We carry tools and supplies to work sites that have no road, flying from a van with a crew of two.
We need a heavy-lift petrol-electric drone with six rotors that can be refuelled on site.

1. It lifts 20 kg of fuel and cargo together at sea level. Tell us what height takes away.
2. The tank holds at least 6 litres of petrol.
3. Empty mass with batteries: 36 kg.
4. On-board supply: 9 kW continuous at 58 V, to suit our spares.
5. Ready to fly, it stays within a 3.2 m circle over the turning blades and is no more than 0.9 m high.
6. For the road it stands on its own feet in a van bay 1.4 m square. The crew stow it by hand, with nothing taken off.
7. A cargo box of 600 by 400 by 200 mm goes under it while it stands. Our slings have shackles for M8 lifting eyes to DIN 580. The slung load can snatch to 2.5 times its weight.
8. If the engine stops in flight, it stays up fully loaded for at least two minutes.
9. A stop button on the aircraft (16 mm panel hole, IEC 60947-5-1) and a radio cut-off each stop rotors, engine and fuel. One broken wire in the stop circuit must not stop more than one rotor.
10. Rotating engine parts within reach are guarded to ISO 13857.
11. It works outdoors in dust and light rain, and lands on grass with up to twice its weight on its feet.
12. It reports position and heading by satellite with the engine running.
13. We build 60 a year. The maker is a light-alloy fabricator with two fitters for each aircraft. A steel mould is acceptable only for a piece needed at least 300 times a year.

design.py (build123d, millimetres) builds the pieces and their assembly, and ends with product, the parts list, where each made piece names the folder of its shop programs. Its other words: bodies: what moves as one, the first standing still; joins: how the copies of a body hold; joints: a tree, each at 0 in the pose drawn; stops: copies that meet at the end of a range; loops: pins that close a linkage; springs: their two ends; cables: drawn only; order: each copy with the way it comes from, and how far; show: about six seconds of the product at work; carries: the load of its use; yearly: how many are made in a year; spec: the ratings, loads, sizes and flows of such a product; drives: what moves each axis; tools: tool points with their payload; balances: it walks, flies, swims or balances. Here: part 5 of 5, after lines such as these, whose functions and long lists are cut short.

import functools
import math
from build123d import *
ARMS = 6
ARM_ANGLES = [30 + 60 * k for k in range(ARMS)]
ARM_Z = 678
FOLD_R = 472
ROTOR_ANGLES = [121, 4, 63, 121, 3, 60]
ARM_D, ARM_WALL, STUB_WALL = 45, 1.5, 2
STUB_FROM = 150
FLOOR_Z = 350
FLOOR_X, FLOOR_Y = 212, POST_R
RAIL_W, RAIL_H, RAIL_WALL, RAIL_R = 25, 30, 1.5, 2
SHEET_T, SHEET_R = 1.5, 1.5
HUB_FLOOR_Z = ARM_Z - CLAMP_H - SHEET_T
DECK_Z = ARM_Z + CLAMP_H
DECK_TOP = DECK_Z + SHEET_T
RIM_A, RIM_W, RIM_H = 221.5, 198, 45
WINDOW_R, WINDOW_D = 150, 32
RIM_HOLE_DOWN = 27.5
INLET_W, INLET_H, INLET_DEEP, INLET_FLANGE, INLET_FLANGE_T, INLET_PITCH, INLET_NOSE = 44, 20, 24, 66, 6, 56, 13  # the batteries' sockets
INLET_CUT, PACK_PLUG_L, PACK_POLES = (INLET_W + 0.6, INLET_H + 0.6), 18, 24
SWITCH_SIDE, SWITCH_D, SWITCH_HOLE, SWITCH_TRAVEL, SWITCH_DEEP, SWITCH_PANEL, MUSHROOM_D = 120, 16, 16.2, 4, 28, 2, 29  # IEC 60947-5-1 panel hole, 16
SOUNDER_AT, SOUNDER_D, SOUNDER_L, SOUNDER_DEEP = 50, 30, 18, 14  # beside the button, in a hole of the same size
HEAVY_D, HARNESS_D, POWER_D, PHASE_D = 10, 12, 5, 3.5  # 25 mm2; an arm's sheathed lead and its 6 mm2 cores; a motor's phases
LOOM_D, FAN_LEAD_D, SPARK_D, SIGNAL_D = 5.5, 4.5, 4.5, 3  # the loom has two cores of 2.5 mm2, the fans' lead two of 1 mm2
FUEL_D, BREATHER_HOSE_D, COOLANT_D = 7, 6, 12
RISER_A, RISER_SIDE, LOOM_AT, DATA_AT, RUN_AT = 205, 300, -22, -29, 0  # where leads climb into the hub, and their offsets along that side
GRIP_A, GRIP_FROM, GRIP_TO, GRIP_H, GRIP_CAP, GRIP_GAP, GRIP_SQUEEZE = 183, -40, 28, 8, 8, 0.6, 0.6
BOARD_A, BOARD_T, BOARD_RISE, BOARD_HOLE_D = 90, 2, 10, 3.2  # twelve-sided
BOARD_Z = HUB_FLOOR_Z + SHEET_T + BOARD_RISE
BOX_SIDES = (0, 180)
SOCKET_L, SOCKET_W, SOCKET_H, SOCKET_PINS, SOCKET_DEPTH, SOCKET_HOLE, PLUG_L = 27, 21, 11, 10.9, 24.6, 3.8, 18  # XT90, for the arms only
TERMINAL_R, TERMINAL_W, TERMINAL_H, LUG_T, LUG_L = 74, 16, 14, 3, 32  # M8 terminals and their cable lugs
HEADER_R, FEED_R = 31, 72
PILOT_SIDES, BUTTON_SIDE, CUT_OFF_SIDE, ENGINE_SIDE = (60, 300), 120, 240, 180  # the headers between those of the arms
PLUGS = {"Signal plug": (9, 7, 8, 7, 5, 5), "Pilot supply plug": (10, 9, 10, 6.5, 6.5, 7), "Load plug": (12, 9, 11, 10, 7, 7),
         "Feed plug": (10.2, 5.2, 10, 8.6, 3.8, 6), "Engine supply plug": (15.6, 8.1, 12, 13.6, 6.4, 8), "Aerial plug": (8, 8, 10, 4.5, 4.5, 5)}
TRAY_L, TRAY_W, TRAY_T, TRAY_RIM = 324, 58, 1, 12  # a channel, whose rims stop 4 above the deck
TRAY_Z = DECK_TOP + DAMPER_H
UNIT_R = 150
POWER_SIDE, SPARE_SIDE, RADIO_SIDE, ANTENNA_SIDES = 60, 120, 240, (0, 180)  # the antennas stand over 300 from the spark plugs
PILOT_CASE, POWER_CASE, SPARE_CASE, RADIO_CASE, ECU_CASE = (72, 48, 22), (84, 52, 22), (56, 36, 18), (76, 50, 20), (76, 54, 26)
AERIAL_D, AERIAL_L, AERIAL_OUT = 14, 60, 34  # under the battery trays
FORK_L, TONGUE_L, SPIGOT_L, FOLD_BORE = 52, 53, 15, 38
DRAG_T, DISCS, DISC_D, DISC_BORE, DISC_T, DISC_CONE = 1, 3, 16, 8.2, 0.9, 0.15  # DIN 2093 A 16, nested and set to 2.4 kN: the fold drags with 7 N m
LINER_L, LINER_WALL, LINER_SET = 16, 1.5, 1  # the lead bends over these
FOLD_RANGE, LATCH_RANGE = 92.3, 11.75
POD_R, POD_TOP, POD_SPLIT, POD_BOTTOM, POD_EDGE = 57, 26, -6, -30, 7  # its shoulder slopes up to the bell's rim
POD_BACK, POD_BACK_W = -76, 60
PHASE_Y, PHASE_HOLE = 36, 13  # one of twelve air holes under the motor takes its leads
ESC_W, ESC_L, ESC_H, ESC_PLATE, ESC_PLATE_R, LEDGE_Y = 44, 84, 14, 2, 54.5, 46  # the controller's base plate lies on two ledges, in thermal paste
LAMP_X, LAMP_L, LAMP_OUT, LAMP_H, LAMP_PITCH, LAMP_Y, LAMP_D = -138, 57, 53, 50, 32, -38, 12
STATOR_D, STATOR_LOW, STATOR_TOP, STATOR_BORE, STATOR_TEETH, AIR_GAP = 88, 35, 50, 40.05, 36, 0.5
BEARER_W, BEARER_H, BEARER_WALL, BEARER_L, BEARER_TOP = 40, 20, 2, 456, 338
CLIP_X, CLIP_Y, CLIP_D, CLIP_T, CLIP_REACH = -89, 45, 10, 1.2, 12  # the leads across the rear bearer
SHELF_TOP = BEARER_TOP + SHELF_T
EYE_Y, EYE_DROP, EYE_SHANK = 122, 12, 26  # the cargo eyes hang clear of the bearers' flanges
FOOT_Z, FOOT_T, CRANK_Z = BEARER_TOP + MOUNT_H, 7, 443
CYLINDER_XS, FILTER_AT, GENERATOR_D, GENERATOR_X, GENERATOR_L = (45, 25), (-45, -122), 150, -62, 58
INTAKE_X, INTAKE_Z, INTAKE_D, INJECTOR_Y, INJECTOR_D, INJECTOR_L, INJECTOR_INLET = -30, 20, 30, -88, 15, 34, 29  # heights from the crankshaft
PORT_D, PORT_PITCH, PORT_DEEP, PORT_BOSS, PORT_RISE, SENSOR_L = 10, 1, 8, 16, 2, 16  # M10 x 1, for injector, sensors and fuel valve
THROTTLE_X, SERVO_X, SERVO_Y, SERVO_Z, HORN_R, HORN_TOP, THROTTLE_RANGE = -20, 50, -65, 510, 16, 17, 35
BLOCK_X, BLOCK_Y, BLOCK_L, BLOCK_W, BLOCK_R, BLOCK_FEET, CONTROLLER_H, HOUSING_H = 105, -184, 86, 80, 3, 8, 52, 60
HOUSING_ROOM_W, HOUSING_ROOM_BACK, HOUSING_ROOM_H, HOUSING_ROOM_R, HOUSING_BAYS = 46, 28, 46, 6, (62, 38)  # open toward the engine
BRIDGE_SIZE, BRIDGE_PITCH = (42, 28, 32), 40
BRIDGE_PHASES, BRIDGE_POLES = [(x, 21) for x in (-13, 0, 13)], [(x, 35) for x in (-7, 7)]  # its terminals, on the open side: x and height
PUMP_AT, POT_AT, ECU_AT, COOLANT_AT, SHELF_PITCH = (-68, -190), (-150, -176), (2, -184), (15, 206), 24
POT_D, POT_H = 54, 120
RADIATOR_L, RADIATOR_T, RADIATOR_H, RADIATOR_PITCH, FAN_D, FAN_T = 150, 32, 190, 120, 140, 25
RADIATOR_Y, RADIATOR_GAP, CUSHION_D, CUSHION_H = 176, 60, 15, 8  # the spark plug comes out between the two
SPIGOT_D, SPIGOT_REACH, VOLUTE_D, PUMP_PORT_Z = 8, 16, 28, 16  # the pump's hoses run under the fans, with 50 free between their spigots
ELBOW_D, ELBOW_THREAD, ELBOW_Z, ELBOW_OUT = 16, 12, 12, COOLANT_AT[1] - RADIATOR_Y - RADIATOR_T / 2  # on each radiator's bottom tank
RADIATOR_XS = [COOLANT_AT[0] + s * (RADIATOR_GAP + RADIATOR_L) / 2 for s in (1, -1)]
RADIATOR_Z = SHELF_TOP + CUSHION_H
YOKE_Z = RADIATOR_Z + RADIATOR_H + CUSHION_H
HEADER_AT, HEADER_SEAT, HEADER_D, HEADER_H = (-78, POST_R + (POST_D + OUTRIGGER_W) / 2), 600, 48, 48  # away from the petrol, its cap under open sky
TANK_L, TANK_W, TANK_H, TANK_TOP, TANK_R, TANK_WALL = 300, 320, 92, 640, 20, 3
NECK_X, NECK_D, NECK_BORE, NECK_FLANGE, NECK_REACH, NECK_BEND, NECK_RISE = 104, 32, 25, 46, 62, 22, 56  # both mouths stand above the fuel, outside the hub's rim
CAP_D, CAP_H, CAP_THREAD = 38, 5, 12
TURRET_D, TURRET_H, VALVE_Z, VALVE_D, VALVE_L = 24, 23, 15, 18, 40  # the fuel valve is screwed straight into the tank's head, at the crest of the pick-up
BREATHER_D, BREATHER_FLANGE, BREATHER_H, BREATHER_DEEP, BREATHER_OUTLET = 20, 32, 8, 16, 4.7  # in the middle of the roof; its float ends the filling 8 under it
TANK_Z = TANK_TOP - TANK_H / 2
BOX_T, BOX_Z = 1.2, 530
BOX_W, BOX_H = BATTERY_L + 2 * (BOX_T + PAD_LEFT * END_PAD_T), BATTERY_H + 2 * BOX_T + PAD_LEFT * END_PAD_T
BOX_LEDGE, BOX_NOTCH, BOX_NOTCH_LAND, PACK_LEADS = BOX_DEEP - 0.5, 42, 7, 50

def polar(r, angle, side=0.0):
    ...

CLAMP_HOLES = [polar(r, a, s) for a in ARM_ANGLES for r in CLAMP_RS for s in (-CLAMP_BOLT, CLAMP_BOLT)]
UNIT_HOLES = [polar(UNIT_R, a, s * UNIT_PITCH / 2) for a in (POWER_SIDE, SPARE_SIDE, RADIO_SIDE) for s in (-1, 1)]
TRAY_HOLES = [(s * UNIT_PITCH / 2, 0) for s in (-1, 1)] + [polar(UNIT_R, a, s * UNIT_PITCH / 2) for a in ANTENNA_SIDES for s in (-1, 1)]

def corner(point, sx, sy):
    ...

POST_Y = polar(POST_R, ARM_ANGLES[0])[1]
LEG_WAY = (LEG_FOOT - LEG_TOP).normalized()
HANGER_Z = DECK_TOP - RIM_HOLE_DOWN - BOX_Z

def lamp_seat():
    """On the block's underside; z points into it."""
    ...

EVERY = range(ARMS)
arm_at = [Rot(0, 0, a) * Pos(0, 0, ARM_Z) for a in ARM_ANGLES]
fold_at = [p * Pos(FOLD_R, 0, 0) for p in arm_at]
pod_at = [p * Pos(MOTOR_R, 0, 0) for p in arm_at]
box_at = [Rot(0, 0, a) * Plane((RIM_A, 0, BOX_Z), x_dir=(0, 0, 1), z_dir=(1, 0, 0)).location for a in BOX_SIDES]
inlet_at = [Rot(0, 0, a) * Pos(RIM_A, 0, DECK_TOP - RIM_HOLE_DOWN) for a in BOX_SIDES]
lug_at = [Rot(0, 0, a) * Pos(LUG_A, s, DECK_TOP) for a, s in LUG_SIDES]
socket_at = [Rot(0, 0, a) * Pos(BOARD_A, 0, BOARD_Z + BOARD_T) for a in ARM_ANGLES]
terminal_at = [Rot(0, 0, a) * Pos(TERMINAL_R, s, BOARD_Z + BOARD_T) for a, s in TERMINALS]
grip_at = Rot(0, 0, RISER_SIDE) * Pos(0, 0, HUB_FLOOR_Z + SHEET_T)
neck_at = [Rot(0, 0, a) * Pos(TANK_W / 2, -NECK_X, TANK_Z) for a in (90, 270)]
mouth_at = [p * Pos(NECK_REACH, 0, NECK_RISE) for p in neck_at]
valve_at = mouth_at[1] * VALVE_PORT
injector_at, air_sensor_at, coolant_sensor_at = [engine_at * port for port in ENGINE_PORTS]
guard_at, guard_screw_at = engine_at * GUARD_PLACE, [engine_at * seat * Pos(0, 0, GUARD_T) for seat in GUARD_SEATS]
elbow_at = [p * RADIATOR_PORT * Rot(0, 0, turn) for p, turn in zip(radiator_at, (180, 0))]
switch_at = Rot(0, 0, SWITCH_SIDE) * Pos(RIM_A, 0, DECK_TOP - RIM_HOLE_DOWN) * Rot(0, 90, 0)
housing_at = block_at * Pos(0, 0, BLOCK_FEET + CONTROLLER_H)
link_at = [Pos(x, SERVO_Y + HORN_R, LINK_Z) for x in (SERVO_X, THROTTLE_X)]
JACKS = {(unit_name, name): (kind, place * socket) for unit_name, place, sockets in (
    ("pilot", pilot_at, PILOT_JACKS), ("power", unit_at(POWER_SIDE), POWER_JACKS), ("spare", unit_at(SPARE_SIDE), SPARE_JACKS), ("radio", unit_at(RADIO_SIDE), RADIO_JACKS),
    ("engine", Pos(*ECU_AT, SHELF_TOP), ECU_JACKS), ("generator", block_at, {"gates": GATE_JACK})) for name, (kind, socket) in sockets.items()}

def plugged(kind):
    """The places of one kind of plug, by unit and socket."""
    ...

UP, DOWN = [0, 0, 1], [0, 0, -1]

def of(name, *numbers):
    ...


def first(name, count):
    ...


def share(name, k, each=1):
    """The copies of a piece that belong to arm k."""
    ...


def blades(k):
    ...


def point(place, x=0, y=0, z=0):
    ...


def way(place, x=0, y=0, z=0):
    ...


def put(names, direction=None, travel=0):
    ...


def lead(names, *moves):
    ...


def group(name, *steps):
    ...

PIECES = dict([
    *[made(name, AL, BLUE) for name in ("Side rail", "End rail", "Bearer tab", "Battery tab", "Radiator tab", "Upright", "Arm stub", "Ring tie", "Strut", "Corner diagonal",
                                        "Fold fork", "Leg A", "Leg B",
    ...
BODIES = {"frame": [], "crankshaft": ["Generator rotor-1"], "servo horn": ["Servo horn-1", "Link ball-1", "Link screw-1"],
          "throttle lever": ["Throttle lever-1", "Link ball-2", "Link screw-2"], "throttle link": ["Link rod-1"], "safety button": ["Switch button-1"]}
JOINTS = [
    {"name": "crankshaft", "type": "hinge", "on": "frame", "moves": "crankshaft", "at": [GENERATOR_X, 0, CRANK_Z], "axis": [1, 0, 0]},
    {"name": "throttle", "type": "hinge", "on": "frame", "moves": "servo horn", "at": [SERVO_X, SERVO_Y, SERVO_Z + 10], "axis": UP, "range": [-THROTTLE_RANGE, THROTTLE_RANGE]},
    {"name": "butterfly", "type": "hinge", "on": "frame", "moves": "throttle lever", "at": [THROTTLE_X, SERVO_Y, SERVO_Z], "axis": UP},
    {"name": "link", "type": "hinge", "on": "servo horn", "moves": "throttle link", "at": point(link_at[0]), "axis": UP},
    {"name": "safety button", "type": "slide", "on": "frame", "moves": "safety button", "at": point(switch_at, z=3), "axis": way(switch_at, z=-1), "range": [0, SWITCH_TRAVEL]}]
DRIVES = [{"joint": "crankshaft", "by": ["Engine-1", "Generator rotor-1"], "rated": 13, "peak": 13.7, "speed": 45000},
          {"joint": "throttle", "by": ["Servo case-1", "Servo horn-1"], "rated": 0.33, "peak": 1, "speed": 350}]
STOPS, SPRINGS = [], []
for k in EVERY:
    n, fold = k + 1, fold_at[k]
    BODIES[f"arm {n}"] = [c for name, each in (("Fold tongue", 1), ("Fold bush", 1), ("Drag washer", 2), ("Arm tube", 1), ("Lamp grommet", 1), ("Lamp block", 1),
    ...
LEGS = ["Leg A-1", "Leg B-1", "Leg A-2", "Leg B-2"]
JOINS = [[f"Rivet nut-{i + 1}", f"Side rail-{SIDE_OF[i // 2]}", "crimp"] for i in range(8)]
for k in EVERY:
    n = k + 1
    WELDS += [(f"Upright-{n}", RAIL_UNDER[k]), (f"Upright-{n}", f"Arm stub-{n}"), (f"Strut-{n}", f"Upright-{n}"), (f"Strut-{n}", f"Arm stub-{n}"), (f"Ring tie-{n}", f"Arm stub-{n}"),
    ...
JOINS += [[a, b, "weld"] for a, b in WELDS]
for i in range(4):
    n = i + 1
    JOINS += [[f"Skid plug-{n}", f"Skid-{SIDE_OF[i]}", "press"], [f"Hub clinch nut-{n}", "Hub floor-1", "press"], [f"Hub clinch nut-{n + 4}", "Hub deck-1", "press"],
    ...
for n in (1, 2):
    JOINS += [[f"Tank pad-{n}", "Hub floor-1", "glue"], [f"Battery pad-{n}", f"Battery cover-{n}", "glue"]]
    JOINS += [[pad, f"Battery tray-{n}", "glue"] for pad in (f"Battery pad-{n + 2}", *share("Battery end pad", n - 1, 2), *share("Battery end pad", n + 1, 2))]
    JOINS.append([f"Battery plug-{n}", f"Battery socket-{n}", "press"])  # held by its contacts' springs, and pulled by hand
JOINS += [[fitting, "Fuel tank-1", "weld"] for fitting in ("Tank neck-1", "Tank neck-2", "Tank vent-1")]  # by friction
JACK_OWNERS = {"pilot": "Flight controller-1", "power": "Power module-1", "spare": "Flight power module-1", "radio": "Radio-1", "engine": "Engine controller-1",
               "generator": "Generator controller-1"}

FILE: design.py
PLUG_COPIES = [(f"{kind}-{i + 1}", owner, place) for kind in PLUGS for i, ((owner, _), place) in enumerate(plugged(kind).items())]
JOINS += [[copy, JACK_OWNERS[owner], "press"] for copy, owner, _ in PLUG_COPIES]  # each is held by its latch, its nut or its contacts' springs


# ---------------------------------------------------------------- order of assembly
def cage_steps():
    steps = [put("End rail-1"), put("Side rail-1", (0, 1, 0), 40), put("Side rail-2", (0, -1, 0), 40), put("End rail-2", (-1, 0, 0), 40),
             put(first("Bearer tab", 4), UP, 30), put("Rail saddle-1", UP, 40), put(first("Upright", ARMS), UP, 30)]
    steps += [put(share("Battery tab", i, 2), way(box, z=1), 30) for i, box in enumerate(box_at)]
    steps += [put("Radiator tab-1", (-1, 0, 0), 20), put("Header bracket-1", (0, 1, 0), 20),
              put("Corner diagonal-1", (0, 1, 0), 160), put("Corner diagonal-2", (0, -1, 0), 160)]
    for k in EVERY:
        n, out = k + 1, way(arm_at[k], x=1)
        steps += [put(f"Arm stub-{n}", UP, 60), put(f"Strut-{n}", way(arm_at[k], 0.8, 0, -0.6), 220), put(f"Fold fork-{n}", out, 30)]
    return steps + [put(f"Ring tie-{k + 1}", (*polar(1, ARM_ANGLES[k] + 30), 0), 260) for k in EVERY]


def gear_steps():
    return [group("landing gear", put("Skid-1"), put(LEGS[0], -LEG_WAY, 30), put(LEGS[1], -corner(LEG_WAY, -1, 1), 30), put(first("Cross brace", 2), (0, -1, 0), 40),
                  put(LEGS[2:], (0, -1, 0), 40), put("Skid-2", (0, -LEG_WAY.Y, LEG_WAY.Z), 40), put(first("Gusset", 2), (-1, 0, 0.4), 60), put(first("Leg bracket", 4), UP, 30),
                  put(of("Skid plug", 1, 4), (1, 0, 0), 30), put(of("Skid plug", 2, 3), (-1, 0, 0), 30)),
            put(of("Rivet nut", 1, 2, 3, 4), (0, 1, 0), 20), put(of("Rivet nut", 5, 6, 7, 8), (0, -1, 0), 20),
            put(of("Bracket packer", 1, 2), (0, 1, 0), 20), put(of("Bracket packer", 3, 4), (0, -1, 0), 20), put("@landing gear", DOWN, 60),
            put(first("Bracket shim", 4), UP, 30), put(of("Bracket screw", 1, 2, 3, 4), (0, 1, 0), 30), put(of("Bracket screw", 5, 6, 7, 8), (0, -1, 0), 30)]


def plug_steps(owners, *onward):
    return [lead(copy, way(place, z=14), *onward) for copy, owner, place in PLUG_COPIES if owner in owners]


def hub_steps():
    clamps = len(CLAMP_HOLES) // 2
    return [*[put(f"Harness bung-{k + 1}", way(arm_at[k], x=-1), 15) for k in EVERY],
            group("hub floor", put("Hub floor-1"), put(first("Hub clinch nut", 4) + first("Standoff", 4) + first("Root seat", clamps) + ["Cord grip-1"], UP, 20),
                  put(first("Board screw", 4) + first("Grip screw", 2) + first("Seat screw", 2 * clamps), DOWN, 20), put(first("Tank pad", 2), DOWN, 20)),
            group("hub deck", put("Hub deck-1"), put(of("Hub clinch nut", 5, 6) + ["Battery socket-1"], (-1, 0, 0), 20),
                  put(of("Hub clinch nut", 7, 8) + ["Battery socket-2"], (1, 0, 0), 20),
                  put(of("Socket screw", 1, 2), (1, 0, 0), 20), put(of("Socket screw", 3, 4), (-1, 0, 0), 20),
                  put(["Safety switch-1", "Switch button-1", "Sounder-1"], way(switch_at, z=1), 30),
                  lead(["Switch nut-1", "Sounder nut-1"], way(switch_at, z=-SWITCH_DEEP), (0, 0, -40)), put("Deck grommet-1", UP, 10),
                  put(["Power module-1", "Flight power module-1", "Radio-1", *first("Tray damper", 4)], UP, 30),
                  put(first("Avionics screw", len(UNIT_HOLES)) + first("Damper nut", 4), DOWN, 60)),
            put("@hub floor", DOWN, 400), put(first("Root clamp", clamps), UP, 60), put("@hub deck", UP, 80), put(first("Clamp bolt", 2 * clamps), UP, 50),
            group("board", put("Distribution board-1"), put(first("Power socket", ARMS) + first("Power terminal", 4), UP, 20)), put("@board", UP, 90),
            put(of("Board screw", 5, 6, 7, 8), UP, 80),
            group("tank", put("Fuel tank-1"), put("Tank neck-1", (0, 1, 0), 20), put("Tank neck-2", (0, -1, 0), 20), put(["Filler cap-1", "Tank stopper-1", "Tank vent-1"], UP, 20)),
            {**put("@tank", DOWN, 380), "turn": {"at": [0, 0, TANK_Z], "axis": UP, "angle": -15}}, put("Fuel valve-1", way(valve_at, z=1), 15),
            *[group(f"band {i + 1}", put(f"Tank band-{i + 1}"), put(share("Shield stud", i, 2), UP, 20)) for i in (0, 1)], put("@band 1", DOWN, 340), put("@band 2", DOWN, 340),
            put(first("Hub screw", 4), DOWN, 130), put(first("Shield spacer", 4), DOWN, 240), put("Heat shield-1", DOWN, 240), put(first("Shield nut", 4), DOWN, 240)]


def power_steps():
    steps = [group("guard", put("Guard band-1"), put("Guard end-1", (-1, 0, 0), 10)),
             group("engine", put(["Engine-1", "Generator rotor-1", "Throttle lever-1"]), put("Injector-1", UP, 40),
                   *[lead(name, way(p, z=PORT_DEEP), (0, 0, 90)) for name, p in (("Air sensor-1", air_sensor_at), ("Coolant sensor-1", coolant_sensor_at))],
                   put("@guard", (-1, 0, 0), 100), *[put(f"Guard screw-{i + 1}", way(p, z=1), 12) for i, p in enumerate(guard_screw_at)],
                   put(["Servo case-1", "Servo horn-1"], UP, 50), put(first("Servo screw", 4), UP, 40),
                   put(["Link rod-1", *first("Link ball", 2)], UP, 20), put(first("Link screw", 2), UP, 20)),
             group("power pack", put("Bearer-1"), put(["Left shelf-1", "Right shelf-1"], UP, 20), put("Bearer-2", DOWN, 30), put(first("Shelf bolt", 4), UP, 20),
                   put(first("Shelf nut", 4), DOWN, 30),
                   put(first("Eye spacer", 4), DOWN, 40), put(first("Cargo eye", 4), DOWN, 40), put(first("Eye nut", 4) + first("Engine mount", 4), UP, 30),
                   put(first("Mount nut", 4), DOWN, 30),
                   put(first("Cable clip", 2), UP, 20), put(first("Clip screw", 2), UP, 20), put(first("Clip nut", 2), DOWN, 30), put("@engine", UP, 90),
                   put(first("Engine screw", 4), UP, 180), put(["Fuel pump-1", "Engine controller-1", "Swirl pot-1", "Coolant pump-1"], UP, 200),
                   put(first("Equipment screw", 8), DOWN, 30)),
             lead("@power pack", (0, 0, -20.5), (44, 0, 0), (0, 0, -230)), lead(of("Bearer bolt", 1, 2), (0, 0, 30), (0, 200, 0)),
             lead(of("Bearer bolt", 3, 4), (0, 0, 30), (0, -200, 0)),
             put(first("Bearer nut", 4), DOWN, 30),
             *[group(f"radiator {i + 1}", put(f"Radiator-{i + 1}"), put(share("Radiator cushion", i, 2), DOWN, 15), put(f"Radiator cushion-{i + 5}", UP, 15),
                     put(f"Radiator elbow-{i + 1}", (0, 1, 0), 35)) for i in (0, 1)],
             *[lead(f"@radiator {n}", (0, 0, 14), (aft, 0, 0), (0, 30, 0), (0, 0, 10), (0, 200, 0)) for n, aft in ((1, -6), (2, -28))], put(first("Cushion nut", 4), DOWN, 30),
             lead("Radiator yoke-1", (0, 0, 14), (-90, 0, 0), (0, 200, 0)), put("Yoke bolt-1", DOWN, 20), lead(of("Cushion nut", 5, 6) + ["Yoke nut-1"], (0, 0, 20), (0, 200, 0)),
             put("Header tank-1", UP, 110), put(of("Equipment screw", 13, 14), DOWN, 30),
             group("rectifier", put("Rectifier housing-1"), put("Bridge rectifier-1", DOWN, 50), put(first("Bridge screw", 2), DOWN, 50), put("Generator controller-1", DOWN, 20),
                   put(first("Housing screw", 4), UP, 80)),
             lead("@rectifier", (0, 0, 14), (0, -200, 0)), put(of("Equipment screw", 9, 10, 11, 12), DOWN, 30),
             *plug_steps(["engine"], (0, 0, 100), (60, 0, 0), (0, -200, 0)), *plug_steps(["generator"], (70, 0, 0), (0, -200, 0))]
    for i, box in enumerate(box_at):
        n, out = i + 1, way(box, z=1)
        sides = [(of("Tray clinch nut", 4 * i + j, 4 * i + j + 2), of("Battery screw", 4 * i + j, 4 * i + j + 2), s) for j, s in ((1, -1), (2, 1))]
        steps += [group(f"battery tray {n}", put(f"Battery tray-{n}"), *[lead(nuts, way(box, y=-10 * s), way(box, z=70)) for nuts, _, s in sides],
                        put(share("Tray stud", i, 2), out, 40),
                        put(f"Aerial-{n}", DOWN, 10), put(f"Aerial screw-{n}", UP, 20), put(f"Battery pad-{n + 2}", out, 70),
                        put(share("Battery end pad", i, 2) + share("Battery end pad", i + 2, 2), out, 70)),
                  lead(f"@battery tray {n}", way(box, z=14), (0, 0, -50), way(box, z=200)), lead(of("Hub screw", 2 * i + 5, 2 * i + 6), way(box, z=70), (0, 0, 60)),
                  put(share("Tray nut", i, 2), way(box, z=-1), 20), put(f"Battery-{n}", out, 200),
                  group(f"battery cover {n}", put(f"Battery cover-{n}"), put(f"Battery pad-{n}", way(box, z=-1), 80)), put(f"@battery cover {n}", out, 200),
                  *[put(screws, way(box, y=s), 15) for _, screws, s in sides]]
    return steps


def arm_steps(k):
    n, at = k + 1, arm_at[k]
    out, left, right = way(at, x=1), way(at, y=1), way(at, y=-1)
    rings = list(zip(share("Bearing outer ring", k, 2), share("Bearing inner ring", k, 2)))
    return [group(f"bell {n}", put(f"Motor bell-{n}"), put(f"Magnet ring-{n}", DOWN, 30), put(f"Motor shaft-{n}", UP, 60)),
            group(f"motor {n}", put(f"Motor base-{n}"), put(list(rings[0]), DOWN, 15), put(f"Bearing spacer-{n}", UP, 30), put(f"Wave washer-{n}", UP, 20),
                  put(list(rings[1]), UP, 15), put(f"Stator-{n}", UP, 25),
                  put(f"@bell {n}", UP, 60), put(f"Shaft nut-{n}", DOWN, 20)),
            group(f"lamp {n}", put(f"Lamp block-{n}"), put(f"Navigation lamp-{n}", way(at * lamp_seat(), z=-1), 15)),
            group(f"arm {n}", put(f"Arm tube-{n}"), put(f"Fold tongue-{n}", way(at, x=-1), 20), put(f"Fold bush-{n}", left, 35),
                  put(f"Drag washer-{2 * n - 1}", left, 10), put(f"Drag washer-{2 * n}", right, 10), put(f"Fold liner-{2 * n}", way(at, x=-1), 20),
                  put([f"Lamp grommet-{n}", *share("Lamp nut", k, 2)], right, 15),
                  put(f"@lamp {n}", right, 20), put(share("Lamp screw", k, 2), right, 45), put(f"Motor pod-{n}", out, 65), put(f"Key screw-{n}", DOWN, 15),
                  put(share("Pinch screw", k, 2), UP, 40), put(f"@motor {n}", UP, 30), put(share("Motor screw", k, 4), DOWN, 55),
                  put(f"Speed controller-{n}", DOWN, 30), put(share("Controller screw", k, 2), DOWN, 30), put(f"Pod cover-{n}", DOWN, 35), put(share("Cover screw", k, 3), DOWN, 40)),
            group(f"pin {n}", put(f"Fold pin-{n}"), *[put(disc, right, 45) for disc in share("Disc spring", k, DISCS)[::-1]]),
            put([f"Fold liner-{2 * n - 1}", f"Catch screw-{n}"], out, 20), put(f"@arm {n}", out, 25), put(f"@pin {n}", left, 50), put(f"Fold washer-{n}", right, 20),
            put(f"Fold nut-{n}", right, 20),
            put(f"Latch spring-{n}", UP, 25), put(f"Fold latch-{n}", UP, 20), put(f"Latch pin-{n}", left, 30)]


def propeller_steps(k):
    n, washers = k + 1, share("Friction washer", k, 4)
    bushed = [f"blade {n}{letter}" for letter in "ab"]
    return [*[group(name, put(copy), put(bush, UP, 15)) for name, copy, bush in zip(bushed, blades(k), share("Blade bush", k, 2))],
            group(f"propeller {n}", put(f"Propeller hub-{n}"), put(share("Pivot sleeve", k, 2) + share("Pivot ring", k, 2), UP, 20), put(washers[::2], UP, 20),
                  *[put(f"@{name}", UP, 30) for name in bushed], put(washers[1::2], UP, 20), put(f"Propeller strap-{n}", UP, 20), put(share("Blade bolt", k, 2), UP, 30)),
            put(f"@propeller {n}", UP, 40), put(share("Propeller screw", k, 4), UP, 40)]


def closing_steps():
    return [*[lead(f"Power plug-{i + 1}", way(p, x=12), (0, 0, 20), way(p, x=-70), (0, 0, 100)) for i, p in enumerate(socket_at)],
            *[lead(f"Cable lug-{i + 1}", (0, 0, 6), way(p, x=-20), (0, 0, 80)) for i, p in enumerate(terminal_at)], put(first("Terminal screw", 4), UP, 80),
            lead("Grip cap-1", way(grip_at, x=4), (0, 0, -30), way(grip_at, x=60)), put(first("Grip cap screw", 2), way(grip_at, x=1), 30),
            group("flight controller", put("Avionics tray-1"), put(["Flight controller-1", *first("Satellite antenna", 2)], UP, 10),
                  put(share("Avionics screw", 1, len(TRAY_HOLES)), DOWN, 20)),
            put("@flight controller", UP, 40), put(first("Tray screw", 4), UP, 40), *plug_steps(["pilot", "power", "spare", "radio"], (0, 0, 60)),
            *[group(f"lug {n}", put(f"Canopy lug-{n}"), put(f"Lug insert-{n}", DOWN, 10)) for n in range(1, 5)],
            group("canopy", put("Canopy-1"), *[put(f"@lug {n}", DOWN, 45) for n in range(1, 5)], put("Roof vent-1", UP, 10), put(first("Vent screw", 2), DOWN, 110)),
            put("@canopy", UP, 80), *[lead(f"Canopy screw-{i + 1}", (0, 0, -62), way(p, 160, aside)) for i, (p, aside) in enumerate(zip(lug_at, (80, 80, -12, -88)))]]


ORDER = [*cage_steps(), *hub_steps(), *power_steps(), *gear_steps(), *[s for k in EVERY for s in arm_steps(k)], *closing_steps(), *[s for k in EVERY for s in propeller_steps(k)],
         *[lead(f"Battery plug-{i + 1}", way(p, x=40), (0, 0, 60)) for i, p in enumerate(inlet_at)]]

# ---------------------------------------------------------------- cables and hoses
# With 20 kg aboard at sea level each rotor hovers at 3100 rpm, 100 N and 3.6 N m, and the aircraft draws 8.3 kW; at 4300 rpm the six lift 1.9 times its weight.
#   The load is reduced by 1 kg for each 200 m of density altitude.
# 58 V bus, 155 A: generator > three 25 mm2 phases (127 A each) > fused bridge rectifier > 25 mm2 pair > M8 terminals on the distribution board.
#   The two 7S packs (51.8 V; 300 A, 600 A for 10 s) stand in series on the same bus, joined by one lead from socket to socket. They carry the start, the peaks (250 A)
#   and a landing without the engine (160 A for 3 minutes, 402 A in the flare): pack > 25 mm2 pair > 300 A plug on the rim > 25 mm2 > M8 terminal.
#   Each pack reports current, cell voltages and temperature to the flight controller, and the generator controller holds the charge to 24 A. The front pack stands
#   29 V above ground, so the CAN ports are isolated: the four signal pins carry the flight controller's 5 V, its ground and the pair, and none of them meets a cell.
# 58 V, 23 A a rotor in hover and 67 A at full thrust (79 A peak): board > 80 A fuse > XT90 plug > one sheathed lead through the fold > speed controller > three phases > stator.
#   The lead also holds both CAN buses and that arm's run line, in a grounded screen and a jacket of their own. The controller senses the rotor's angle from the phases.
# 58 V, 5 A and 0.5 A: board > 10 A fuse > XT30 at both ends > each power module.
# 12 V, 25 A (19 A drawn): power module > XT60 at both ends > engine controller. That feeds the ignition and the servo (6 V, 1.5 A), and by a fuse and a 13 A plug each
#   both fans (8 A), the three pumps, the injector and the fuel valve. It reads the crank, air, coolant and level sensors, and reports them to the flight controller.
# 5 V, 5 A, twice: the flight power module and the power module, each behind its own fuse, feed the flight controller, and from it the radio and both satellite receivers.
# 5 V, 0.2 A: flight controller > a core of its own in the first bus's lead > board > sounder, for five seconds before the rotors may turn.
# 12 V, 10 mA, twice: the stop loops, each from the board through a normally closed contact of the safety switch and one of the radio's cut-off relay, and back.
#   Either loop holds up seven run lines, each through diodes and a resistor of its own, so a line that breaks, or chafes to ground or to 58 V, touches one drive only.
#   Six go to the speed controllers, whose lamps flash while they are free to run. The seventh goes through the radio's engine relay to the engine controller.
#   The button, the cut-off or a pulled plug opens both loops: rotors, ignition, injector, petrol pumps and starter stop, and the fuel valve shuts.
#   The engine relay alone leaves the rotors on the batteries. The flight controller reads both loops: it arms only after it has seen both open and then both closed,
#   and lands if one is lost in flight. With the batteries' plugs pulled nothing can start.
RED, LEAD, GREY, FUEL = "red rubber", "black rubber", "grey rubber", "#c9c51e plastic"
AHEAD, BACK, LEFT, RIGHT, RISE, FALL = (1, 0, 0), (-1, 0, 0), (0, 1, 0), (0, -1, 0), (0, 0, 1), (0, 0, -1)
PLUG_END, PLUG_Z, HEADER_Z = BOARD_A + PLUG_L, BOARD_Z + BOARD_T + SOCKET_H / 2, BOARD_Z + BOARD_T + 1
LUG_END, LUG_Z = TERMINAL_R + LUG_L, BOARD_Z + BOARD_T + TERMINAL_H + HEAVY_D / 2
POLES = [(-1, RED), (1, LEAD)]
ESC_BACK, ESC_Z, SHEATH_FROM = -ESC_W / 2, POD_SPLIT - ESC_H / 2, STUB_FROM - 10
COIL_FROM, COIL_R, COIL_PITCH, COIL_QUARTERS = 112, 14, 112, 9  # the coil in the arm holds 70 of lead, and the fold takes 55
INLET_BACK, INLET_Z, OVER_Z, GRIP_TOP = RIM_A - INLET_DEEP, DECK_TOP - RIM_HOLE_DOWN, 693, HUB_FLOOR_Z + SHEET_T + GRIP_H
ECU_Z, PILOT_Z, UNIT_Z = SHELF_TOP + 10, TRAY_Z + TRAY_T + PILOT_CASE[2] / 2, DECK_TOP + 12


def via(place, *stops, body="frame"):
    """Each stop is a point and a heading, both in the place's own frame."""
    return [[body, point(place, *at), way(place, *Vector(heading).normalized())] for at, heading in stops]


def cable(d, finish, *runs):
    return {"d": d, "finish": finish, "through": [stop for run in runs for stop in run]}


def route(d, finish, *stops):
    return cable(d, finish, via(Location(), *stops))


def side(angle):
    return Rot(0, 0, angle)


def world(*stops):
    return via(Location(), *stops)


def at_jack(name, heading):
    kind, place = JACKS[name]
    return via(place, ((0, 0, PLUGS[kind][2]), heading))


def from_jack(*name):
    return at_jack(name, RISE)


def to_jack(*name):
    return at_jack(name, FALL)


def from_header(angle, r=HEADER_R):
    return via(side(angle), ((r, 0, HEADER_Z), RISE), ((r, 0, HEADER_Z + 9), RISE))


def through_fold(k):
    """From the stub's mouth into the arm, where a coil pays the lead out as the arm folds, and draws it back."""
    turns = [90 * (i - COIL_QUARTERS) for i in range(COIL_QUARTERS + 1)]
    coil = [((COIL_FROM + COIL_PITCH * i / 4, *polar(COIL_R, a)), (COIL_PITCH / math.tau, *polar(COIL_R, a + 90))) for i, a in enumerate(turns)]
    return via(arm_at[k], ((SHEATH_FROM, 0, 0), AHEAD), ((FOLD_R - LINER_L, 0, 0),
                                                         AHEAD)) + via(fold_at[k], ((LINER_L, 0, 0), AHEAD), ((TONGUE_L, 0, 0), AHEAD), *coil, body=f"arm {k + 1}")


def arm_cables(k):
    pod, hub = functools.partial(via, pod_at[k], body=f"arm {k + 1}"), functools.partial(via, side(ARM_ANGLES[k]))
    cores = [cable(POWER_D, colour, hub(((PLUG_END, s * SOCKET_PINS / 2, PLUG_Z), AHEAD), ((SHEATH_FROM, s * POWER_D / 2, ARM_Z - 1.5), AHEAD))) for s, colour in POLES]
    signal = cable(SIGNAL_D, GREY, from_header(ARM_ANGLES[k]), hub(((HEADER_R + 10, 0, 684), AHEAD), ((PLUG_END, 0, 684), AHEAD), ((SHEATH_FROM, 0, ARM_Z + 3), AHEAD)))
    harness = cable(HARNESS_D, LEAD, through_fold(k), pod(((-120, 7, 7), (1, -0.1, -0.15)), ((POD_BACK, 4, -4), (1, 0, -0.25)), ((ESC_BACK, 4, ESC_Z), AHEAD)))
    lamp = cable(SIGNAL_D, GREY, pod(((ESC_BACK, -14, ESC_Z), BACK), ((POD_BACK, -12, -2), BACK), ((LAMP_X + 12, -8, 0), BACK), ((LAMP_X, -ARM_D / 2 + 3, 0), RIGHT),
                                     ((LAMP_X, -ARM_D / 2 - 2, 0), RIGHT), ((LAMP_X, LAMP_Y, 11 - LAMP_H / 2), FALL)))
    phases = [cable(PHASE_D, LEAD, pod(((x, PHASE_Y + y, POD_SPLIT), RISE), ((x, PHASE_Y + y, STATOR_LOW - 3), RISE))) for x, y in (polar(2.4, a) for a in (90, 210, 330))]
    return [*cores, signal, harness, lamp, *phases]


def supply_cables():
    pole, terminal_y = PACK_POLES / 2, BRIDGE_SIZE[1] / 2 + 2
    packs = [cable(d, colour, via(box, ((BOX_H - BOX_T, -s * pole, PACK_LEADS), AHEAD), ((HANGER_Z, -s * pole, PACK_PLUG_L), FALL)))
             for box in box_at for d, s, colour in ((HEAVY_D, *POLES[0]), (HEAVY_D, *POLES[1]), (SIGNAL_D, 0, GREY))]
    packs += [cable(HEAVY_D, colour, via(side(a), ((INLET_BACK, s * pole, INLET_Z), BACK), ((LUG_END, s * pole, LUG_Z), BACK))) for a, (s, colour) in zip(BOX_SIDES, POLES)]
    packs.append(route(HEAVY_D, LEAD, *[((x, pole, z), BACK) for x, z in ((INLET_BACK, INLET_Z), (120, OVER_Z), (-120, OVER_Z), (-INLET_BACK, INLET_Z))]))
    phases = [cable(HEAVY_D, LEAD, via(housing_at, ((x, terminal_y, z), LEFT), ((x, BLOCK_W / 2, z), LEFT)),
                    world(((114 + x, -98, 422), LEFT), ((114 + x, -62, 460), RISE), ((112 + x, -34 + x / 2, 502), (-0.3, 1, 0.3)), ((70, x, 506), BACK),
                          ((-46, x, 504), BACK))) for x, z in BRIDGE_PHASES]
    risers = [cable(HEAVY_D, colour, via(housing_at, ((x, terminal_y, z), LEFT), ((x, BLOCK_W / 2 - 4, z), LEFT), ((x, BLOCK_W / 2 + 26, z + 30), RISE),
                                         ((x, BLOCK_W / 2 + 4, z + 62), (0, -1, 0.5))),
                    via(side(RISER_SIDE), ((RISER_A, s * pole, 550), RISE), ((RISER_A, s * pole, GRIP_TOP - 2), RISE), ((RISER_A - 30, s * pole, GRIP_TOP + 28), BACK),
                        ((LUG_END, s * pole, LUG_Z), BACK)))
              for (x, z), (s, colour) in zip(BRIDGE_POLES, POLES)]
    return packs + phases + risers


def avionics_cables():
    def down(s, to):
        """Through the deck's grommet and the cord grip."""
        return via(side(RISER_SIDE), ((118, s, PILOT_Z), AHEAD), ((WINDOW_R, s, DECK_Z + 1), (0.7, 0, -1)), ((182, to, 686), (1, 0, -0.3)), ((RISER_A, to, GRIP_TOP), FALL),
                   ((RISER_A, to, 550), FALL))

    def aerial(s):
        """From under a battery tray, up behind it, and into the hub."""
        return world(((s * (RIM_A + AERIAL_OUT - AERIAL_D / 2), 0, BOX_Z - 6), (-s, 0, 0)), ((s * 218, -4, BOX_Z - 6), (-s, -0.2, 0)), ((s * 204, -14, BOX_Z + 15), (0, -0.4, 1)),
                     ((s * 208, -38, 655), RISE), ((s * 185, -38, 680), (-s, 0, 0.2)),
                     ((s * 105, -44, 694), (-s, -0.3, 0)), ((s * 62, -60, 708), (-s, -0.4, 0.3)))

    feeds = [cable(LOOM_D, RED, from_header(a, FEED_R), via(side(a), ((FEED_R, 0, DECK_Z - 6), RISE)), to_jack(owner, "feed")) for a,
             owner in ((POWER_SIDE, "power"), (SPARE_SIDE, "spare"))]
    buses = [cable(SIGNAL_D, GREY, from_header(a), world(((x, s * 46, DECK_TOP), (0, s * 0.5, 1)), ((x, s * 48, PILOT_Z - 12), RISE)), to_jack("pilot", name))
             for a, x, s, name in zip(PILOT_SIDES, (6, 0), (1, -1), ("first bus", "second bus"))]
    packs = [cable(SIGNAL_D, GREY, world(((s * INLET_BACK, 0, INLET_Z), (-s, 0, 0)), ((s * 130, -2, OVER_Z), (-s, 0, 0.1)), ((s * 70, -30, 700), (-s, -0.6, 0.2)),
                                         ((s * 18, -48, PILOT_Z - 12), (-s * 0.4, 0, 1))),
                   to_jack("pilot", name)) for s, name in ((1, "front pack"), (-1, "rear pack"))]
    antennas = [cable(SIGNAL_D, GREY, from_jack("pilot", name), via(side(a), ((UNIT_R - 30, 0, PILOT_Z - 5), AHEAD)))
                for a, name in zip(ANTENNA_SIDES, ("front antenna", "rear antenna"))]
    return [*feeds, *buses, *packs, *antennas,
            cable(SIGNAL_D, RED, from_jack("power", "pilot"), to_jack("pilot", "supply")),
            cable(SIGNAL_D, RED, from_jack("spare", "pilot"), to_jack("pilot", "spare supply")),
            cable(SIGNAL_D, GREY, from_jack("pilot", "radio"), to_jack("radio", "pilot")),
            cable(SIGNAL_D, GREY, from_header(CUT_OFF_SIDE), via(side(CUT_OFF_SIDE), ((62, 2, 692), (1, 0, 0.5))), to_jack("radio", "cut-off")),
            cable(SIGNAL_D, GREY, from_header(BUTTON_SIDE), via(side(BUTTON_SIDE), ((HEADER_R + 14, 8, 686), (1, 0.4, 0)), ((PLUG_END, 12, 684), AHEAD), ((RIM_A - SWITCH_DEEP, 0, INLET_Z), AHEAD))),
            cable(SIGNAL_D, GREY, via(side(BUTTON_SIDE), ((50, 0, HEADER_Z), RISE), ((66, 11, 679), (1, 0.5, 0)), ((PLUG_END, 27, 679), (1, 0.2, 0)),
                                      ((RIM_A - SOUNDER_DEEP, SOUNDER_AT, INLET_Z), AHEAD))),
            cable(SIGNAL_D, GREY, from_header(ENGINE_SIDE), world(((-16, -10, 698), (1, -0.7, 0))),
                  via(side(RISER_SIDE), ((60, RUN_AT, 696), AHEAD), ((RISER_A - 30, RUN_AT, GRIP_TOP + 28), AHEAD), ((RISER_A, RUN_AT, GRIP_TOP), FALL), ((RISER_A, RUN_AT, 590), FALL),
                      ((RISER_A + 14, RUN_AT - 14, 520), (0.2, -0.6, -1))), world(((44, -186, 450), (-0.5, 0, -1))), to_jack("engine", "run")),
            cable(SIGNAL_D, LEAD, aerial(1), world(((0, -78, 712), BACK)), to_jack("radio", "front aerial")),
            cable(SIGNAL_D, LEAD, aerial(-1)[:-1], world(((-72, -48, 700), (0.8, -0.3, 0.7)), ((-62, -64, UNIT_Z - 2), (-0.1, -1, 0.2))), to_jack("radio", "rear aerial")),
            cable(LOOM_D, RED, from_jack("power", "engine"), world(((66, 0, PILOT_Z + 8), RIGHT)), down(LOOM_AT + 3, LOOM_AT), world(((44, -204, 470), FALL)),
                  to_jack("engine", "supply")),
            cable(SIGNAL_D, GREY, from_jack("pilot", "engine"), down(LOOM_AT - 4, DATA_AT), world(((30, -206, 470), FALL)), to_jack("engine", "data"))]


def engine_cables():
    def across(y, dx, dz):
        """Between the firewalls and through both clips, clear of the silencers."""
        x, z = CLIP_X + dx, BEARER_TOP + CLIP_T + CLIP_D / 2 + dz
        return world(((-66, y, ECU_Z), BACK), ((x, -138, z + 4), LEFT), ((x, -CLIP_Y - 10, z), LEFT), ((x, CLIP_Y + 10, z), LEFT), ((x, 112, z + 1), LEFT))

    (front, rear), (ecu_x, ecu_y) = RADIATOR_XS, ECU_AT
    fans_y, fans_z = RADIATOR_Y + RADIATOR_T / 2 + FAN_T / 2, RADIATOR_Z + (RADIATOR_H - FAN_D) / 2
    return [cable(SIGNAL_D, RED, from_jack("engine", "pump"), world(((PUMP_AT[0] + 16, PUMP_AT[1], SHELF_TOP + 62), BACK))),
            cable(SIGNAL_D, RED, from_jack("engine", "pot"), world(((-42, -210, 400), (-1, -0.3, 0.2)), ((-90, -212, 402), BACK), ((POT_AT[0] + 20, POT_AT[1] - 18, 402), (-1, 0.9, 0)))),
            cable(SIGNAL_D, GREY, from_jack("engine", "level"), world(((-20, -212, 480), (-0.5, 0, 1)), ((-68, -226, 630), RISE)), via(mouth_at[1], ((0, CAP_D / 2, 0), RIGHT))),
            cable(SIGNAL_D, GREY, from_jack("engine", "generator"), world(((44, -172, 390), (1, -0.3, 0)), ((BLOCK_X - BLOCK_L / 2, BLOCK_Y + 8, 390), AHEAD))),
            cable(SIGNAL_D, GREY, from_jack("generator", "gates"), world(((BLOCK_X, -126, 402), RISE), ((BLOCK_X, -138, 411), RIGHT)),
                  via(housing_at, ((0, 8, 5), (0, -1, 0)), ((0, -2, HOUSING_ROOM_H - BRIDGE_SIZE[2]), RISE))),
            cable(SIGNAL_D, GREY, from_jack("engine", "crank"), world(((0, -164, CRANK_Z - 25), RISE), ((-4, -132, CRANK_Z), LEFT), ((-4, -47, CRANK_Z), LEFT))),
            cable(SIGNAL_D, GREY, from_jack("engine", "air"), world(((12, -164, CRANK_Z - 10), (-0.1, 0.1, 1)), ((0, -132, CRANK_Z + INTAKE_Z), LEFT)),
                  via(air_sensor_at, ((0, -6, SENSOR_L - 4), LEFT))),
            cable(SIGNAL_D, GREY, from_jack("engine", "coolant"), world(((2, -176, CRANK_Z), (0, 0.3, 1))),
                  via(coolant_sensor_at, ((0, -28, SENSOR_L - 4), LEFT), ((0, -5, SENSOR_L - 4), LEFT))),
            cable(SIGNAL_D, RED, from_jack("engine", "injector"), world(((-12, -176, 460), (0, 0.3, 1)), ((-11, -125, 498), LEFT)),
                  via(injector_at, ((INJECTOR_D / 2, 0, INJECTOR_L / 2), BACK))),
            cable(SIGNAL_D, RED, from_jack("engine", "valve"), world(((-32, -214, 470), (-0.6, -0.1, 1)), ((-118, -222, 556), (-1, 0, 1))),
                  via(valve_at, ((0, -40, VALVE_L / 2), LEFT), ((0, -VALVE_D / 2, VALVE_L / 2), LEFT))),
            cable(SIGNAL_D, GREY, from_jack("engine", "servo"), world(((18, -166, 480), (0.1, 0.4, 1)), ((45, -112, 520), (1, 1, 0.3)), ((72, -82, 534), LEFT),
                                                                     ((72, SERVO_Y, SERVO_Z + 10), FALL))),
            route(SPARK_D, LEAD, ((ecu_x + ECU_CASE[0] / 2, -164, ECU_Z), AHEAD), ((54, -164, ECU_Z + 16), RISE), ((CYLINDER_XS[0], -162, CRANK_Z - 20), RISE),
                  ((CYLINDER_XS[0], -141, CRANK_Z), LEFT)),
            cable(SPARK_D, LEAD, world(((ecu_x - ECU_CASE[0] / 2, -163, ECU_Z), BACK)), across(-153, 2.3, -1),
                  world(((-60, 145, 362), (1, 0, 0.4)), ((-10, 145, 400), (0.3, 0, 1)), ((CYLINDER_XS[1] - 8, 138, CRANK_Z), AHEAD))),
            cable(SIGNAL_D, RED, from_jack("engine", "coolant pump"), world(((-30, -159, 394), (-1, 0.1, -0.2))), across(-157.3, 0, 3),
                  world(((-66, 152, SHELF_TOP + 4), AHEAD), ((-8, 153, SHELF_TOP + 5), AHEAD), ((COOLANT_AT[0], COOLANT_AT[1] - 16, SHELF_TOP + 5), LEFT))),
            cable(FAN_LEAD_D, RED, from_jack("engine", "fans"), world(((-39, -166, 390), BACK), ((-52, -164, 377), FALL), ((-52, -163, 364), FALL)), across(-162, -2.3, -1),
                  world(((-92, 160, SHELF_TOP + 4), LEFT), ((-116, 190, SHELF_TOP + 4), (-1, 0.6, 0)), ((rear - 50, fans_y, fans_z), RISE))),
            route(SIGNAL_D, RED, ((rear + FAN_D / 2, fans_y + 8, fans_z + 38), AHEAD), ((front - FAN_D / 2, fans_y + 8, fans_z + 38), AHEAD))]


def fuel_hoses():
    """Tank > shut-off valve > swirl pot > injection pump > injector; the regulator spills into the pot, and the pot into the tank.
    The vent's hose has no dip that could hold fuel; it is tied down an upright, and ends under the front rail, far from the exhaust."""
    head, (x, y), pot_top = functools.partial(via, mouth_at[1]), POT_AT, SHELF_TOP + POT_H
    inside = via(neck_at[1], ((NECK_REACH, 0, NECK_RISE - CAP_THREAD), FALL), ((NECK_REACH, 0, NECK_BEND), FALL), ((NECK_REACH - NECK_BEND, 0, 0), BACK), ((-10, 0, 0), BACK))
    vent_z, drop_x, drop_y = TANK_TOP + BREATHER_OUTLET, FLOOR_X - (RAIL_W + BREATHER_HOSE_D) / 2 - 0.5, -POST_Y - 8
    return [cable(FUEL_D, FUEL, inside, world(((-60, -60, TANK_Z), (1, 1, 0)), ((0, 0, TANK_Z), (1, 1, 0)),
                                              ((120, 130, TANK_TOP - TANK_H + TANK_WALL), (1, 1, -2)))),  # from the middle, its weighted end reaches every corner
            route(BREATHER_HOSE_D, LEAD, ((0, -BREATHER_D / 2, vent_z), RIGHT), ((0, -105, vent_z), RIGHT), ((32, -138, vent_z), AHEAD), ((TANK_L / 2, -138, vent_z), AHEAD),
                  ((drop_x, drop_y, TANK_Z), FALL), ((drop_x, drop_y, FLOOR_Z - RAIL_H - 5), FALL)),
            cable(FUEL_D, FUEL, via(valve_at, ((0, 0, VALVE_L), RISE), ((0, -26, VALVE_L + 24), RIGHT)), world(((x - 10, y, pot_top), FALL))),
            cable(FUEL_D, FUEL, world(((x + 6, y - 10, pot_top), RISE)), head(((30, -34, -28), RISE), ((*polar(CAP_D / 2, -48), 0), (*polar(1, 132), 0)))),
            route(FUEL_D, FUEL, ((x + POT_D / 2, y, SHELF_TOP + 22), AHEAD), ((PUMP_AT[0] - 20, y - 4, SHELF_TOP + 22), AHEAD)),
            route(FUEL_D, FUEL, ((PUMP_AT[0] - 16, PUMP_AT[1], SHELF_TOP + 76), BACK), ((x + POT_D / 2, y - 3, SHELF_TOP + 84), BACK)),
            cable(FUEL_D, FUEL, world(((*PUMP_AT, SHELF_TOP + 90), RISE), ((PUMP_AT[0] + 8, -176, 490), (0.4, 0.6, 1))),
                  via(injector_at, ((-4, -44, INJECTOR_INLET), (0.3, 1, 0)), ((0, -INJECTOR_D / 2, INJECTOR_INLET), LEFT)))]


def coolant_hoses():
    """Pump > front radiator > right head > left head > rear radiator > pump; the header tank stands over all.
    Each hose goes on 16 beyond the end of its run, over a spigot and under a spring clamp."""
    (front, rear), inner, high = RADIATOR_XS, RADIATOR_Y - RADIATOR_T / 2, RADIATOR_Z + RADIATOR_H - 16
    (x, y), (right, left) = COOLANT_AT, CYLINDER_XS
    return [*[cable(COOLANT_D, LEAD, via(elbow, ((ELBOW_D / 2 + SPIGOT_REACH, 0, ELBOW_OUT), AHEAD)),
                    world(((x + s * (VOLUTE_D / 2 + SPIGOT_REACH), y, SHELF_TOP + PUMP_PORT_Z), (-s, 0, 0)))) for elbow, s in zip(elbow_at, (1, -1))],
            route(COOLANT_D, LEAD, ((front + 50, inner, high), RIGHT), ((front + 50, -50, 490), RIGHT), ((front + 8, -96, 484), BACK), ((right + 28, -98, 484), BACK)),
            route(COOLANT_D, LEAD, ((right - 20, -91, 490), (0, 1, 0.4)), ((left - 3, 0, 519), LEFT), ((left, 87, 486), (0, 1, -0.2))),
            route(COOLANT_D, LEAD, ((left - 32, 110, 480), BACK), ((rear - 5, 112, 505), (-1, 0, 0.3)), ((rear - 48, inner, high), LEFT)),
            route(FUEL_D, LEAD, ((HEADER_AT[0], HEADER_AT[1] - HEADER_D / 2, HEADER_SEAT + 6), RIGHT), ((HEADER_AT[0], 200, YOKE_Z + 30), (0, -0.6, -1)),
                  ((HEADER_AT[0], RADIATOR_Y + 6, RADIATOR_Z + RADIATOR_H), FALL))]


CABLES = [*[c for k in EVERY for c in arm_cables(k)], *supply_cables(), *avionics_cables(), *engine_cables(), *fuel_hoses(), *coolant_hoses()]


def every(name, value, arms=EVERY):
    return {name.format(k + 1): value for k in arms}


INBOARD = {f"blade {k + 1}{letter}": math.copysign(85, s * math.sin(math.radians(ROTOR_ANGLES[k] - ARM_ANGLES[k]))) for k in EVERY for letter, s in (("a", 1), ("b", -1))}
SHOW = [{"move": {**INBOARD, **every("latch {}", LATCH_RANGE)}, "seconds": 0.8},
        {"move": every("fold {}", FOLD_RANGE), "seconds": 1.2},
        {"move": every("fold {}", 0), "seconds": 1.2},
        {"move": {**every("blade {}a", 0), **every("blade {}b", 0), **every("latch {}", 0), "throttle": -THROTTLE_RANGE, "crankshaft": 720}, "seconds": 0.8},
        {"move": {**every("rotor {}", 360), "throttle": THROTTLE_RANGE, "crankshaft": 1800}, "seconds": 1},
        {"move": {**every("rotor {}", 2160), "crankshaft": 5400}, "seconds": 2.5, "steady": True}]

product = {
    "name": "Heavy-lift hybrid hexacopter",
    "yearly": 60,
    "pieces": PIECES,
    "bodies": BODIES,
    "joins": JOINS,
    "joints": JOINTS,
    "stops": STOPS,
    "loops": [{"between": ["throttle link", "throttle lever"], "at": point(link_at[1]), "axis": UP}],
    "springs": SPRINGS,
    "drives": DRIVES,
    "tools": [{"on": "Bearer-1", "at": [0, 0, BEARER_TOP - EYE_DROP - 30], "payload_kg": 20}],  # fuel and cargo together; the cargo hangs from the four eyes of both bearers
    "balances": True,
    "carries": [{"on": first("Cargo eye", 4), "newtons": 500}],  # 20 kg at 2.5 g
    "cables": CABLES,
    "order": ORDER,
    "show": SHOW,
    "spec": {"grams": 36000, "volts": 58, "watts": 9000},
}
